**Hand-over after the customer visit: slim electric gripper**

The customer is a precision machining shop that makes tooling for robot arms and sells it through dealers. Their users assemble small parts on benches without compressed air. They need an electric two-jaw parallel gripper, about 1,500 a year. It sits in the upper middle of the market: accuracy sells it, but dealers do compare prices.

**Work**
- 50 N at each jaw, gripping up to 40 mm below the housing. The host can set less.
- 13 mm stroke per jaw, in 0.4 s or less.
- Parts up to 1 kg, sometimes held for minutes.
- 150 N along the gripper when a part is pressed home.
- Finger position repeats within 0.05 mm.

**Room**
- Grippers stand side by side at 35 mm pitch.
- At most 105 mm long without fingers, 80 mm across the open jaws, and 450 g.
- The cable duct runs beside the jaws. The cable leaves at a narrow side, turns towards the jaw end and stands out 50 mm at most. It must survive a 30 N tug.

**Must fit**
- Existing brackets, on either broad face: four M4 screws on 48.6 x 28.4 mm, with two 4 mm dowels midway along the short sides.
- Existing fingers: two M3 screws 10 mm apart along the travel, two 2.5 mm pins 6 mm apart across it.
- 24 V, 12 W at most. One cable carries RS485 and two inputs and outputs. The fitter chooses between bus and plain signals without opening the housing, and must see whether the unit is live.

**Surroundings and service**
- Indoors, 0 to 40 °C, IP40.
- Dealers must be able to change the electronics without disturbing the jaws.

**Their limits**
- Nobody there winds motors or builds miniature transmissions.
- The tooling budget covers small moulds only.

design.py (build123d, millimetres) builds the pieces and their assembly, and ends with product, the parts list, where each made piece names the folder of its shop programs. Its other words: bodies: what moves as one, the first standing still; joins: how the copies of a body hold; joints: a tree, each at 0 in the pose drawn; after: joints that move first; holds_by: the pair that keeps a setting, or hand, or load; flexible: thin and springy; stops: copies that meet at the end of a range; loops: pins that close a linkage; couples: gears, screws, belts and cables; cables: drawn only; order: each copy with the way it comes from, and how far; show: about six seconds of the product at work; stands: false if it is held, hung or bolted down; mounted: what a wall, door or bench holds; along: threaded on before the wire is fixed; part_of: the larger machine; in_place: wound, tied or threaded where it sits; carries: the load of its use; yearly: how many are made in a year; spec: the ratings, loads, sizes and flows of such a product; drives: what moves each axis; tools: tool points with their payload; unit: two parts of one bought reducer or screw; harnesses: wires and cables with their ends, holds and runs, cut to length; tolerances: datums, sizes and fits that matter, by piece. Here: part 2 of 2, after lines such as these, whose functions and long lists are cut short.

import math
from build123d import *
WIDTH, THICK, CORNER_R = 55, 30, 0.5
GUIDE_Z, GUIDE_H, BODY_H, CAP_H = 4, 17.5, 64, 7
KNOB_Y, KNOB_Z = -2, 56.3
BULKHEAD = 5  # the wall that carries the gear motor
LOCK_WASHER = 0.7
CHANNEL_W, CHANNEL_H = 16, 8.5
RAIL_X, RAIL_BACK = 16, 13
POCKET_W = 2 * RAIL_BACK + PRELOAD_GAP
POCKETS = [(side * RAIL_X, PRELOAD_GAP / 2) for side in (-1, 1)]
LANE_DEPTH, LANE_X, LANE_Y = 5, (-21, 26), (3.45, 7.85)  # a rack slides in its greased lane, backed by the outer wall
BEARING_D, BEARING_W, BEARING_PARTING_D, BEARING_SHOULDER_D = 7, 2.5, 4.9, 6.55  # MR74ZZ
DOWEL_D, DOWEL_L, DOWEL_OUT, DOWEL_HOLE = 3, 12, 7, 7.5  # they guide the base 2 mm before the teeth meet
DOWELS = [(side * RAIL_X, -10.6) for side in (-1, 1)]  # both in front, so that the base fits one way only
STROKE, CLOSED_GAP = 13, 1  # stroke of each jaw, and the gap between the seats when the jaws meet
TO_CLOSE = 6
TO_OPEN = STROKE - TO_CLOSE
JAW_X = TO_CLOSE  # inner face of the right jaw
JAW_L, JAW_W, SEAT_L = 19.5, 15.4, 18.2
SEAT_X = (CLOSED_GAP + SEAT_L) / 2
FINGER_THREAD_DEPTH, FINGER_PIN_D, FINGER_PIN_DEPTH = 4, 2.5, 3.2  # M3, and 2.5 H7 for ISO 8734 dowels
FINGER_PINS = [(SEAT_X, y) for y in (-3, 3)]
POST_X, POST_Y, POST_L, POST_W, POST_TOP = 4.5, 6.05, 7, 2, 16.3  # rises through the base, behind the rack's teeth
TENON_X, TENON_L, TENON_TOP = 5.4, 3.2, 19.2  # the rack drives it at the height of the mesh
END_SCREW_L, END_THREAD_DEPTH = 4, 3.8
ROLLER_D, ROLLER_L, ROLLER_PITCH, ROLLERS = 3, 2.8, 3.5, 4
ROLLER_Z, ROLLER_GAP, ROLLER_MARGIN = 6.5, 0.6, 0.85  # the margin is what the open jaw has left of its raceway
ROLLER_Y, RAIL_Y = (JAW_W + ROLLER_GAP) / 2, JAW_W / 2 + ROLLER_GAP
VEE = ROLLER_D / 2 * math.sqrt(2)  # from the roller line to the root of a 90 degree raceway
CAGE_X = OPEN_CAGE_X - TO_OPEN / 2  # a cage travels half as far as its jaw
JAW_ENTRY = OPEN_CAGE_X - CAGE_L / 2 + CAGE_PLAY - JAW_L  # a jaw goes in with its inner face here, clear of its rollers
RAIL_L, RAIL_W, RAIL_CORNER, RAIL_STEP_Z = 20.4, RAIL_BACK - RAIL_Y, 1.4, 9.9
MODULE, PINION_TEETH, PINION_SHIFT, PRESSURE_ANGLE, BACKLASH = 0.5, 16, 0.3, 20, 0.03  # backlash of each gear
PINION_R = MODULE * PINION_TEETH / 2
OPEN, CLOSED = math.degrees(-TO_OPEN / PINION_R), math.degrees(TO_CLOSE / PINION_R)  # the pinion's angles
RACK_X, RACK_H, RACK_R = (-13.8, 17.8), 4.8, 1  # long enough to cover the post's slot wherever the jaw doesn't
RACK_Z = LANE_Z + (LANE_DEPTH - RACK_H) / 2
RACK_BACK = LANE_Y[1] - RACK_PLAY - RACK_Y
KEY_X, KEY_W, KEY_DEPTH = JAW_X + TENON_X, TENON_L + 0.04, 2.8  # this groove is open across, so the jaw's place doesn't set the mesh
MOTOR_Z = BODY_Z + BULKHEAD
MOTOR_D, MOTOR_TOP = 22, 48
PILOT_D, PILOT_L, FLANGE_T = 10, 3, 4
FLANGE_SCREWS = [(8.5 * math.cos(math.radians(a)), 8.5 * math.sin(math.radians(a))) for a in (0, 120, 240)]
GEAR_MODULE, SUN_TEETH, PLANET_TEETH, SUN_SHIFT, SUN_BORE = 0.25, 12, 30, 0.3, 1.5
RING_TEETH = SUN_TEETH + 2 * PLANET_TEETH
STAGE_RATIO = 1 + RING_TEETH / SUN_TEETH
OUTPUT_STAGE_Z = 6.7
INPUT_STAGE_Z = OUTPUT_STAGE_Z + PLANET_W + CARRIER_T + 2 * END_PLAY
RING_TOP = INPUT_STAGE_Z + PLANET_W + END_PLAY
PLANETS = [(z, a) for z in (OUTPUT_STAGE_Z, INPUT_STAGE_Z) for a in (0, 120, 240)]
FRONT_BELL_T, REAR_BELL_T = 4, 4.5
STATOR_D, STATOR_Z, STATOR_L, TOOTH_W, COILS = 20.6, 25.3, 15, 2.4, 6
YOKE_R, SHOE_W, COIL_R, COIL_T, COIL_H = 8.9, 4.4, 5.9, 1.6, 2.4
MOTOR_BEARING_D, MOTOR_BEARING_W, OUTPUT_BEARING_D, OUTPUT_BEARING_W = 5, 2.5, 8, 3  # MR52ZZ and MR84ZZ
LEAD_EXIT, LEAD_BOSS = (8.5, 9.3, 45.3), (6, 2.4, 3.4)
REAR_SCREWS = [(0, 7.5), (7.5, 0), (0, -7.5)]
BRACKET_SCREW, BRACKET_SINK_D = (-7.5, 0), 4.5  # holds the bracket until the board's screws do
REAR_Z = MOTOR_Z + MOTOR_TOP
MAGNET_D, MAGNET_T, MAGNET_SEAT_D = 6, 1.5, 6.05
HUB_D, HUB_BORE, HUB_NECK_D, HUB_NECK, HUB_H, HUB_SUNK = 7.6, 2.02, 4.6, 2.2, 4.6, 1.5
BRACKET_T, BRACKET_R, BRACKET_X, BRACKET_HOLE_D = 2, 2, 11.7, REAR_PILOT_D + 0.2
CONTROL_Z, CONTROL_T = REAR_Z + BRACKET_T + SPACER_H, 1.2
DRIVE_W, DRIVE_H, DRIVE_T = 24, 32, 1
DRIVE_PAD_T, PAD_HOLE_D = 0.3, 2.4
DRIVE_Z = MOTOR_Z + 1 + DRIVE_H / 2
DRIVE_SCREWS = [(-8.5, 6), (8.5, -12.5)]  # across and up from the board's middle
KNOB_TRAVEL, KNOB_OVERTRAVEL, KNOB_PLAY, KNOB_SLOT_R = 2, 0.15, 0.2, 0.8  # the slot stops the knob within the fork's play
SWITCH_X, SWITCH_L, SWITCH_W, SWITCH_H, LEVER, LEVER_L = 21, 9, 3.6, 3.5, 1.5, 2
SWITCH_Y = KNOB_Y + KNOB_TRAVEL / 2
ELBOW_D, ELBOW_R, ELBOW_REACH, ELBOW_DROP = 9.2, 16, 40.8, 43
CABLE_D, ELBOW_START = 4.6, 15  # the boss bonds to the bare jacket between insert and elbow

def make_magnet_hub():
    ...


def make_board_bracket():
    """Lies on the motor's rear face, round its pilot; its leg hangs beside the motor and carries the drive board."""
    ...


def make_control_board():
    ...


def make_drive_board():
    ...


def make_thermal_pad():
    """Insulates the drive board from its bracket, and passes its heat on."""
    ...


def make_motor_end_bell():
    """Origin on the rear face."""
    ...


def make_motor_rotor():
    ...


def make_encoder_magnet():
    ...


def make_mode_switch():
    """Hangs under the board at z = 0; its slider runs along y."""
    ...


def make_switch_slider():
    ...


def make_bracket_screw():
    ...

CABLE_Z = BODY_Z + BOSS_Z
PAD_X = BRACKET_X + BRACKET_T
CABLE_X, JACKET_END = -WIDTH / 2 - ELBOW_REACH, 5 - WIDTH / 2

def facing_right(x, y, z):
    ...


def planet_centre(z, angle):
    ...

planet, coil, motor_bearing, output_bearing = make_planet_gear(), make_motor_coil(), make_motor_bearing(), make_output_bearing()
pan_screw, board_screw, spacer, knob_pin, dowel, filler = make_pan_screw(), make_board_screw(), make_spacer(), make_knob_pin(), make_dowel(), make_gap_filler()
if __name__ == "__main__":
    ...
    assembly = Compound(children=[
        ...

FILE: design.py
        *[Location((0, 0, MOTOR_Z + STATOR_Z + STATOR_L / 2)) * place * coil for place in PolarLocations(COIL_R, COILS)],  # Motor coil
        Location((0, 0, MOTOR_Z)) * make_motor_rotor(),  # Motor rotor-1
        *[Location((0, 0, MOTOR_Z + z)) * motor_bearing for z in (RING_TOP + FRONT_BELL_T - MOTOR_BEARING_W, MOTOR_TOP - REAR_BELL_T)],  # Motor bearing
        Location((0, 0, REAR_Z)) * make_motor_end_bell(),  # Motor end bell-1
        *[Location((0, 0, MOTOR_Z + STATOR_Z + STATOR_L / 2), (turn, 0, 0)) * filler for turn in (0, 180)],  # Gap filler
        Location((0, 0, REAR_Z - HUB_SUNK)) * make_magnet_hub(),  # Magnet hub-1
        Location((0, 0, REAR_Z - HUB_SUNK + HUB_H - MAGNET_T)) * make_encoder_magnet(),  # Encoder magnet-1
        Location((0, 0, REAR_Z)) * make_board_bracket(),  # Board bracket-1
        Location((*BRACKET_SCREW, REAR_Z + BRACKET_T)) * make_bracket_screw(),  # Bracket screw-1
        *[Location((x, y, REAR_Z + BRACKET_T)) * spacer for x, y in REAR_SCREWS],  # Spacer
        Location((0, 0, CONTROL_Z)) * make_control_board(),  # Control board-1
        *[Location((x, y, CONTROL_Z + CONTROL_T)) * board_screw for x, y in REAR_SCREWS],  # Board screw
        Location((SWITCH_X, SWITCH_Y, CONTROL_Z)) * make_mode_switch(),  # Mode switch-1
        Location((SWITCH_X, KNOB_Y, CONTROL_Z - SWITCH_H / 2)) * make_switch_slider(),  # Switch slider-1
        facing_right(PAD_X, 0, DRIVE_Z) * make_thermal_pad(),  # Thermal pad-1
        facing_right(PAD_X + DRIVE_PAD_T, 0, DRIVE_Z) * make_drive_board(),  # Drive board-1
        *[facing_right(PAD_X + DRIVE_PAD_T + DRIVE_T, y, DRIVE_Z + z) * pan_screw for y, z in DRIVE_SCREWS],  # Drive board screw
    ])


def copies(name, count, first=1):
    return [f"{name}-{k}" for k in range(first, first + count)]


def female(d, pitch, points, top, bottom):
    return [{"male": False, "d": d, "pitch": pitch, "from": [x, y, top], "to": [x, y, bottom]} for x, y in points]


def motor_part(grams, finish="steel", material="steel", **more):
    return {"bought": GEAR_MOTOR, "material": material, "finish": finish, "grams": grams, **more}


def flanks(x, y, z):
    """The ground faces of a raceway, above and below z."""
    return [{"at": [x, y, z + side * VEE / 2], "place": 0.005, "ra": 0.2} for side in (-1, 1)]


def put(names, way, travel):
    return {"put": names, "from": way, "travel": travel}


def jaw_parts(k):
    return [f"Jaw-{k}", f"End plate-{k}", *copies("End screw", 2, 2 * k - 1)]


def jaw_steps(k, side):
    """Grease holds the cages in their rails, at the outer stop. The jaw goes in at the middle, and slides out between them; the other jaw stands open."""
    rear, front = copies("Roller cage", 2, 2 * k - 1)
    aside = {cage: [side * TO_OPEN / 2, 0, 0] for cage in (rear, front)}
    if k == 2:
        aside.update({copy: [TO_OPEN, 0, 0] for copy in jaw_parts(1)})
        aside.update({cage: [TO_OPEN / 2, 0, 0] for cage in copies("Roller cage", 2)})
    return [
        {"put": [rear], "path": [[0, -ROLLER_D, 0], [0, 0, -15]]},
        {"put": [front], "path": [[0, ROLLER_D, 0], [0, 0, -15]]},
        {"put": [f"Jaw-{k}"], "path": [[side * (JAW_ENTRY - JAW_X), 0, 0], [0, 0, -20]], "aside": aside},
        put([f"End plate-{k}"], [side, 0, 0], 10),
        put(copies("End screw", 2, 2 * k - 1), [side, 0, 0], 10),
    ]


ABOVE, BELOW, RIGHT, LEFT, BACK = [0, 0, 1], [0, 0, -1], [1, 0, 0], [-1, 0, 0], [0, 1, 0]
CHARCOAL, BLACK = "#3a3c40 anodised aluminium", "#151516 anodised aluminium"
GEAR_MOTOR = "brushless servo motor 22 mm, 24 V, 0.014 N m, 12 ohm, with planetary gearbox 49:1"
GEAR_MOTOR_PARTS = ["Gearhead flange-1", "Ring gear-1", "Output shaft-1", "Input carrier-1", "Sun gear-1", "Motor case-1", "Motor end bell-1", "Motor stator-1", "Motor rotor-1",
                    *copies("Planet gear", 6), *copies("Motor coil", COILS), *copies("Motor bearing", 2), *copies("Output bearing", 2)]
MM_A_DEGREE = math.radians(PINION_R)
HANDS = [(1, "right", 1), (2, "left", -1)]
CAGES = [(1, "right jaw", LEFT), (2, "right jaw", LEFT), (3, "left jaw", RIGHT), (4, "left jaw", RIGHT)]
CABLE_CORES = [("+24V", "red", 0.5), ("GND", "black", 0.5), ("RS485_A", "green", 0.05), ("RS485_B", "yellow", 0.05),
               ("IN1", "white", 0.01), ("IN2", "brown", 0.01), ("OUT1", "grey", 0.1), ("OUT2", "blue", 0.1)]
LINK_WIRES = [("VM", "red", 0.5), ("GND", "black", 0.4), ("SENSE_U", "green", 0.01), ("SENSE_V", "blue", 0.01), ("GND", "black", 0.1),
              ("ENABLE", "yellow", 0.01), ("FAULT", "orange", 0.01), ("PWM_W", "white", 0.01), ("PWM_V", "grey", 0.01), ("PWM_U", "violet", 0.01)]
PHASES = [("PHASE_U", "yellow"), ("PHASE_V", "green"), ("PHASE_W", "blue")]

product = {
    "name": "Electric parallel gripper",
    "yearly": 1500,
    "pieces": {
        "Body": {"folder": "body", "material": "aluminium 6061-T6", "finish": CHARCOAL},
        "Cap": {"folder": "cap", "material": "aluminium 6061-T6", "finish": CHARCOAL},
        "Guide base": {"folder": "guide_base", "material": "aluminium 7075-T6", "finish": BLACK},
        "Jaw": {"folder": "jaw", "material": "bearing steel 100Cr6", "finish": "blackened steel"},
        "End plate": {"folder": "end_plate", "material": "aluminium 5052-H32", "finish": BLACK},
        "Rail": {"folder": "rail", "material": "bearing steel 100Cr6", "finish": "ground steel"},
        "Rack": {"folder": "rack", "material": "nitriding steel 31CrMoV9", "finish": "steel"},
        "Pinion": {"folder": "pinion", "material": "nitriding steel 31CrMoV9", "finish": "steel"},
        "Magnet hub": {"folder": "magnet_hub", "material": "brass C360", "finish": "brass"},
        "Board bracket": {"folder": "board_bracket", "material": "aluminium 5052-H32", "finish": "aluminium"},
        "Control board": {"folder": "control_board", "material": "FR4", "finish": "green"},
        "Drive board": {"folder": "drive_board", "material": "FR4", "finish": "green"},
        # The pad is self-adhesive, ceramic-filled silicone on glass cloth, made to be clamped
        "Thermal pad": {"folder": "thermal_pad", "material": "silicone", "finish": "#8fa6c4 rubber"},
        "Lens": {"folder": "lens", "material": "PC", "finish": "#25d43a clear plastic"},
        "Switch knob": {"folder": "switch_knob", "material": "ABS", "finish": "#101010 plastic"},
        "Cable boss": {"folder": "cable_boss", "material": "TPU", "finish": "#181919 plastic"},
        "Cable elbow": {"folder": "cable_elbow", "material": "TPU", "finish": "#181919 plastic"},
        "Boss insert": {"folder": "boss_insert", "material": "aluminium 6061-T6", "finish": "aluminium"},
        "Gearhead flange": motor_part(10.5, threads=female(2, 0.4, FLANGE_SCREWS, 0, FLANGE_T)),
        "Ring gear": motor_part(14.5),
        "Output shaft": motor_part(5),
        "Output bearing": motor_part(0.6),
        "Input carrier": motor_part(3.7),
        "Planet gear": motor_part(1.35),
        "Sun gear": motor_part(0.2),
        "Motor case": motor_part(19, "blackened steel"),
        "Motor end bell": motor_part(4.5, "aluminium", "aluminium", threads=female(2, 0.4, [*REAR_SCREWS, BRACKET_SCREW], 0, -REAR_BELL_T)),
        "Motor stator": motor_part(17),
        "Motor coil": motor_part(1.2, "copper", "copper"),
        "Motor rotor": motor_part(10),
        "Motor bearing": motor_part(0.2),
        "Gap filler": {"bought": "two-part silicone potting resin, non-slumping gap filler, 3 W/m K, 0.3 ml", "material": "silicone", "finish": "#8fa6c4 rubber", "grams": 0.95},
        "Roller cage": {"bought": "crossed roller cage with stop tab, 4 rollers 3 x 2.8, for linear V guides", "material": "bearing steel", "finish": "steel", "grams": 0.8},
        "Bearing outer ring": {"bought": "ball bearing MR74ZZ 4 x 7 x 2.5", "material": "steel", "finish": "steel", "grams": 0.25},
        "Bearing inner ring": {"bought": "ball bearing MR74ZZ 4 x 7 x 2.5", "material": "steel", "finish": "steel", "grams": 0.1},
        "Encoder magnet": {"bought": "encoder magnet 6 x 1.5, NdFeB, magnetised across", "material": "NdFeB", "finish": "nickel", "grams": 0.3},
        "Mode switch": {"bought": "slide switch SPDT JS102011SAQN, right angle", "material": "PA6", "finish": "steel", "grams": 0.25},
        "Switch slider": {"bought": "slide switch SPDT JS102011SAQN, right angle", "material": "PA6", "finish": "black plastic", "grams": 0.05},
        "Spacer": {"bought": "solder-on spacer M2 x 3, bore 2.2, outside 4, tinned brass", "material": "brass", "finish": "brass", "grams": 0.22},
        "Dowel": {"bought": "hardened dowel pin 3 m6 x 12, steel, ISO 8734", "material": "hardened steel, 60 HRC", "finish": "ground steel", "grams": 0.67},
        "Knob pin": {"bought": "slotted spring pin ISO 8752 1.5 x 8, heavy duty, 1.58 kN", "material": "spring steel", "finish": "oiled spring steel", "grams": 0.066, "flexible": True},
        "Cap screw": {"bought": "socket cap screw M3x8 with captive lock washer", "material": "steel", "finish": "blackened steel", "grams": 1,
                      "threads": [{"male": True, "d": 3, "pitch": 0.5, "from": [0, 0, 0], "to": [0, 0, LOCK_WASHER - 8]}]},
        "End screw": {"bought": "wafer-head cross-recess screw M2x4, head 4.8, stainless, thread lock", "material": "stainless steel", "finish": "stainless steel", "grams": 0.2,
                      "threads": [{"male": True, "d": 2, "pitch": 0.4, "from": [0, 0, 0], "to": [0, 0, -END_SCREW_L]}]},
        "Boss screw": {"bought": "ISO4026 M3x5 thread lock"},
        "Guide screw": {"bought": "ISO4762 M2.5x16 thread lock"},
        "Rail screw": {"bought": "ISO4762 M2.5x6 thread lock"},
        "Gearhead screw": {"bought": "ISO4762 M2x6 thread lock"},
        "Preload screw": {"bought": "ISO4026 M2x2 thread lock"},
        "Bracket screw": {"bought": "ISO10642 M2x6 thread lock"},
        "Drive board screw": {"bought": "ISO7045 M2x4 thread lock"},
        "Board screw": {"bought": "ISO7045 M2x10 thread lock"},
    },
    "bodies": {
        "housing": ["Body-1"],
        "pinion": ["Output shaft-1", "Pinion-1", "Bearing inner ring-1"],
        "right jaw": jaw_parts(1),
        "left jaw": jaw_parts(2),
        "right rack": ["Rack-1"],
        "left rack": ["Rack-2"],
        "input carrier": ["Input carrier-1"],
        "rotor": ["Motor rotor-1", "Sun gear-1", "Magnet hub-1", "Encoder magnet-1"],
        "switch": ["Switch slider-1", "Switch knob-1"],  # the fork takes the lever with 0.4 of play
        **{f"planet {k}": [f"Planet gear-{k}"] for k in range(1, 7)},
        **{f"cage {k}": [f"Roller cage-{k}"] for k, _, _ in CAGES},
    },
    "joins": [
        ["Pinion-1", "Output shaft-1", "glue"],  # retaining compound; the flat carries the torque
        ["Bearing outer ring-1", "Guide base-1", "glue"],  # retaining compound; the shaft slides out of the inner ring
        ["Magnet hub-1", "Motor rotor-1", "glue"],
        ["Encoder magnet-1", "Magnet hub-1", "glue"],
        ["Lens-1", "Body-1", "glue"],
        ["Cable boss-1", "Boss insert-1", "overmould"],
        ["Cable boss-1", "Cable elbow-1", "overmould"],
        ["Mode switch-1", "Control board-1", "solder"],
        *[[spacer, "Control board-1", "solder"] for spacer in copies("Spacer", 3)],
        *[[pin, "Body-1", "press"] for pin in copies("Dowel", 2) + copies("Knob pin", 2)],
        ["Thermal pad-1", "Board bracket-1", "glue"],
        *[[filler, "Body-1", "glue"] for filler in copies("Gap filler", 2)],  # it cures in place
    ],
    "joints": [
        {"name": "grip", "type": "hinge", "on": "housing", "moves": "pinion", "at": [0, 0, MOTOR_Z], "axis": ABOVE, "range": [OPEN, CLOSED]},
        {"name": "right jaw", "type": "slide", "on": "housing", "moves": "right jaw", "at": [JAW_X + JAW_L / 2, 0, ROLLER_Z], "axis": LEFT, "range": [-TO_OPEN, TO_CLOSE]},
        {"name": "left jaw", "type": "slide", "on": "housing", "moves": "left jaw", "at": [-JAW_X - JAW_L / 2, 0, ROLLER_Z], "axis": RIGHT, "range": [-TO_OPEN, TO_CLOSE]},
        *[{"name": f"{hand} rack", "type": "slide", "on": "housing", "moves": f"{hand} rack", "at": [0, side * POST_Y, RACK_Z + RACK_H / 2], "axis": [-side, 0, 0], "range": [-TO_OPEN, TO_CLOSE]}
          for _, hand, side in HANDS],
        {"name": "input carrier", "type": "hinge", "on": "housing", "moves": "input carrier", "at": [0, 0, MOTOR_Z + INPUT_STAGE_Z], "axis": ABOVE},
        {"name": "rotor", "type": "hinge", "on": "housing", "moves": "rotor", "at": [0, 0, MOTOR_Z + STATOR_Z], "axis": ABOVE},
        {"name": "mode", "type": "slide", "on": "housing", "moves": "switch", "at": [SWITCH_X, KNOB_Y, CONTROL_Z - SWITCH_H / 2], "axis": BACK, "range": [0, KNOB_TRAVEL],
         "holds_by": ["Mode switch-1", "Switch slider-1"]},
        *[{"name": f"planet {k}", "type": "hinge", "on": "pinion" if z == OUTPUT_STAGE_Z else "input carrier", "moves": f"planet {k}", "at": planet_centre(z, angle), "axis": ABOVE}
          for k, (z, angle) in enumerate(PLANETS, 1)],
        *[{"name": f"cage {k}", "type": "slide", "on": "housing", "moves": f"cage {k}", "at": [-way[0] * CAGE_X, ROLLER_Y if k % 2 else -ROLLER_Y, ROLLER_Z], "axis": way, "range": [-TO_OPEN / 2, TO_CLOSE / 2]}
          for k, _, way in CAGES],
    ],
    "stops": [*[{"joint": f"{hand} jaw", "at": -TO_OPEN, "between": [f"Jaw-{k}", "Guide base-1"]} for k, hand, _ in HANDS],
              {"joint": "grip", "at": CLOSED, "between": ["Jaw-1", "Jaw-2"]}],
    "loops": [{"between": [f"{hand} rack", f"{hand} jaw"], "type": "slot", "along": BACK, "at": [side * KEY_X, side * POST_Y, RACK_Z + KEY_DEPTH / 2], "axis": ABOVE} for _, hand, side in HANDS],
    "couples": [
        *[{"follows": f"{hand} rack", "drive": "grip", "ratio": MM_A_DEGREE, "between": [f"Rack-{k}", "Pinion-1"]} for k, hand, _ in HANDS],
        {"follows": "input carrier", "drive": "grip", "ratio": STAGE_RATIO, "between": ["Input carrier-1", "Output shaft-1"], "unit": True},
        {"follows": "rotor", "drive": "input carrier", "ratio": STAGE_RATIO, "between": ["Sun gear-1", "Input carrier-1"], "unit": True},
        *[{"follows": f"planet {k}", "drive": "grip" if k < 4 else "input carrier", "ratio": -RING_TEETH / PLANET_TEETH,
           "between": [f"Planet gear-{k}", "Output shaft-1" if k < 4 else "Input carrier-1"], "unit": True} for k in range(1, 7)],
        # The rollers roll between rail and jaw, and take their cage along; they are drawn in one with it
        *[{"follows": f"cage {k}", "drive": joint, "ratio": 0.5, "between": [f"Roller cage-{k}", f"Jaw-{(k + 1) // 2}"], "friction": True} for k, joint, _ in CAGES],
    ],
    # 0.013 N m x 49 at an assumed 80% gives 0.5 N m at the pinion; racks and guides pass 85% of it, 53 N at each jaw
    # Holding that costs 0.43 A in 12 ohm, 2.2 W. The controller limits the peak to 0.55 A. At full speed the rotor makes 5100 rpm
    "drives": [{"joint": "grip", "by": ["Motor stator-1", "Motor rotor-1"], "rated": 0.5, "peak": 0.64, "speed": 620, "brake": False}],
    "tools": [{"on": "Jaw-1", "at": [JAW_X + SEAT_X, 0, 0], "payload_kg": 1}],  # the load hangs between the user's fingers on both jaws
    # Power: 24 V from the host, 0.25 A rated and 0.5 A peak, by the supply cable to the control board's 1 A fuse and two-way surge clamp
    #        VM, the same behind the polarity diode, by the board link to the drive board, whose clamp takes what a pushed jaw sends back
    #        3.3 V, 0.1 A, from the control board's converter; the drive board makes its own 2 mA
    # Motor: DRV8313 bridge (2.5 A) on the drive board, by the motor leads; 0.43 A rated and 0.55 A peak, measured at two shunts
    # Encoder, mode switch, lamp, RS-485, two NPN inputs and two short-proof NPN outputs: on the control board
    # Stop: there is no button and no brake, so the grip needs power. The host keeps the 24 V on while a stopped arm holds a part
    # The supply cable comes finished, with plug, boss and elbow, and doesn't flex there; its screen is earthed at the host
    # Link and motor leads have slack, so that both boards lift out at the cap's end and unplug there
    "harnesses": [
        {"name": "Motor leads", "after": "Bracket screw-1",
         "ends": {"motor": {"on": "Motor end bell-1", "by": "lead", "at": [*LEAD_EXIT[:2], MOTOR_Z + LEAD_EXIT[2]], "out": RIGHT, "row": ABOVE, "pitch": 0.9},
                  "bridge": {"board": "Drive board-1", "ref": "J2"}},
         "runs": [["motor", 28, [13, 9.5, 76], [18, 8, 75], "bridge"]],
         "wires": [[net, f"motor.{k}", f"bridge.{k}", f"AWG28 PTFE {colour}", 0.43] for k, (net, colour) in enumerate(PHASES, 1)]},
        {"name": "Board link", "after": "Board screw-3",
         "ends": {"control": {"board": "Control board-1", "ref": "J2"}, "drive": {"board": "Drive board-1", "ref": "J1"}},
         "runs": [["control", 25, [17.5, 3.5, 68], "drive"]],
         "wires": [[net, f"control.{k}", f"drive.{k}", f"AWG30 PTFE {colour}", amps] for k, (net, colour, amps) in enumerate(LINK_WIRES, 1)]},
        {"name": "Supply cable", "after": "Cable boss-1",  # it lies in the insert already when the boss is moulded
         "ends": {"host": {"by": "open", "at": [CABLE_X, 0, CABLE_Z - ELBOW_DROP], "out": ABOVE},
                  "jacket": {"on": "Boss insert-1", "by": "strip", "at": [JACKET_END, 0, CABLE_Z], "along": RIGHT},
                  "control": {"board": "Control board-1", "ref": "J1", "after": "Gap filler-2"}},
         "holds": {"leg": {"by": "Cable elbow-1", "at": [CABLE_X, 0, CABLE_Z - ELBOW_R - CABLE_D], "along": ABOVE},
                   "cone": {"by": "Cable elbow-1", "at": [CABLE_X + ELBOW_R + CABLE_D, 0, CABLE_Z], "along": RIGHT}},
         "runs": [["host", 22.4, "leg", 34, "cone", 25.2, "jacket", 45, [-14, -3, 68], [-15, -9, 72], [-18, -6, 81], "control"]],
         "cables": [{"kind": "8x0.08 screened robot cable", "d": CABLE_D, "from": "host", "to": "jacket",
                     "cores": [[net, str(k), str(k), colour, amps] for k, (net, colour, amps) in enumerate(CABLE_CORES, 1)]}],
         "wires": [[net, f"jacket.{k}", f"control.{k}", f"AWG28 PTFE {colour}", amps] for k, (net, colour, amps) in enumerate(CABLE_CORES, 1)]},
    ],
    "order": [
        {"put": ["Body-1"]},
        put(copies("Dowel", 2), BELOW, 10),
        {"put": ["Switch knob-1"], "path": [[-10, 0, 0], [0, 0, 20]]},
        put(copies("Knob pin", 2), ABOVE, 20),
        {"group": "cable", "steps": [{"put": ["Boss insert-1", "Cable elbow-1"]}, {"put": ["Cable boss-1"], "in_place": "poured"}]},  # injection moulded
        put(["@cable"], LEFT, 20),
        put(["Boss screw-1"], ABOVE, 12),
        {"group": "drive", "steps": [
            {"put": GEAR_MOTOR_PARTS},
            put(["Pinion-1"], BELOW, 15),
            put(["Magnet hub-1"], ABOVE, 10),
            put(["Encoder magnet-1"], ABOVE, 10),
            {"group": "bridge", "steps": [
                {"put": ["Board bracket-1"]},
                put(["Thermal pad-1"], RIGHT, 10),
                put(["Drive board-1"], RIGHT, 10),
                put(copies("Drive board screw", 2), RIGHT, 10),
            ]},
            put(["@bridge"], ABOVE, 60),
            put(["Bracket screw-1"], ABOVE, 10),
            {"group": "controller", "steps": [{"put": ["Control board-1"]}, put(copies("Spacer", 3), BELOW, 10), put(["Mode switch-1", "Switch slider-1"], BELOW, 10)]},
            put(["@controller"], ABOVE, 15),
            put(copies("Board screw", 3), ABOVE, 15),
        ]},
        put(["@drive"], ABOVE, 80),
        put(copies("Gearhead screw", 3), BELOW, 20),
        {"put": copies("Gap filler", 2), "in_place": "poured"},  # by a needle, down the free pocket on the cable's side
        {"group": "guide", "steps": [
            {"put": ["Guide base-1"]},
            put(copies("Rail", 4), BELOW, 15),
            put(copies("Rail screw", 8), ABOVE, 15),  # each rail against its wall; the rear ones only snug
            *jaw_steps(1, 1),
            *jaw_steps(2, -1),
            put(copies("Preload screw", 4), BACK, 10),  # then the rear rails are tightened
            put(copies("Rack", 2), ABOVE, 10),
            put(["Bearing outer ring-1", "Bearing inner ring-1"], ABOVE, 12),
        ]},
        put(["@guide"], BELOW, 15),  # with both jaws held at their open stops, which times the racks; the pinion turns itself into mesh
        put(copies("Guide screw", 4), BELOW, 30),
        put(["Lens-1"], RIGHT, 10),
        put(["Cap-1"], ABOVE, 15),
        put(copies("Cap screw", 4), ABOVE, 15),
    ],
    "show": [
        {"light": True, "seconds": 0.5},
        {"move": {"grip": OPEN}, "seconds": 0.9},
        {"move": {"grip": CLOSED}, "seconds": 1.6},
        {"move": {"grip": OPEN}, "seconds": 1.2},
        {"move": {"grip": CLOSED}, "seconds": 1.0},
        {"move": {"grip": 0}, "seconds": 0.8},
    ],
    "tolerances": {
        "Body": {"general": "ISO 2768-mK", "datums": [[RAIL_X, 0, 0], [0, 0, BULKHEAD / 2], [*DOWELS[0], BULKHEAD / 2]],
                 "features": [{"at": [0, 0, BULKHEAD / 2], "size": "H7"}, *[{"at": [x, y, BULKHEAD / 2], "size": "H7", "position": 0.02} for x, y in DOWELS]]},
        "Guide base": {"general": "ISO 2768-mK", "datums": [[0, THICK / 2 - 1, GUIDE_H], *[[x, y, GUIDE_H - DOWEL_OUT / 2] for x, y in DOWELS]],
                       "features": [{"at": [0, 0, GUIDE_H - LANE_DEPTH - BEARING_W / 2], "size": "H7", "position": 0.02},
                                    *[{"at": [x, y, GUIDE_H - DOWEL_OUT / 2], "size": "H7", "position": 0.02} for x, y in DOWELS],
                                    *[{"at": [0, side * LANE_Y[1], GUIDE_H - LANE_DEPTH / 2], "place": 0.02} for side in (-1, 1)],
                                    *[{"at": [x, y + side * POCKET_W / 2, CHANNEL_H / 2], "place": 0.03} for x, y in POCKETS for side in (-1, 1)]]},
        "Rack": {"general": "ISO 2768-fH", "datums": [[0, RACK_BACK, RACK_H / 2], [0, RACK_BACK / 2, 0]],
                 "features": [{"at": [KEY_X + KEY_W, -MODULE, RACK_H / 2], "place": 0.02},  # the hob's depth is set from this face
                              *[{"at": [KEY_X + side * KEY_W / 2, RACK_BACK / 2, KEY_DEPTH / 2], "place": 0.01} for side in (-1, 1)]]},
        "Rail": {"general": "ISO 2768-fH", "datums": [[0, RAIL_W / 2, CHANNEL_H], [0, RAIL_W, CHANNEL_H / 2]],
                 "features": flanks(0, ROLLER_Y - RAIL_Y + VEE / 2, ROLLER_Z - GUIDE_Z)},
        "Jaw": {"general": "ISO 2768-fH", "datums": [[SEAT_X, 0, 0], *[[x, y, FINGER_PIN_DEPTH / 2] for x, y in FINGER_PINS]],
                "features": [*flanks(JAW_L / 2, ROLLER_Y - VEE / 2, ROLLER_Z), *flanks(JAW_L / 2, VEE / 2 - ROLLER_Y, ROLLER_Z),
                             *[{"at": [TENON_X + side * TENON_L / 2, POST_Y, TENON_TOP - 1], "place": 0.01} for side in (-1, 1)]]},
    },
    "carries": [{"on": ["Jaw-1", "Jaw-2"], "newtons": 150}],
    "stands": False,
    "mounted": ["Body-1"],
    "part_of": "robot arm",
    # IP40: rack and jaw cover each post slot over the whole stroke, with gaps of 0.3 at most
    "spec": {"grams": 400, "volts": 24, "watts": 12, "ip": 40, "celsius": [0, 40],
             "work": [{"drive": "grip", "by": "motor", "out": "right jaw", "travel": STROKE, "newtons": 50, "rated": 500}],
             "loads": [{"joint": "grip", "newton_metres": 0.64}]},
}
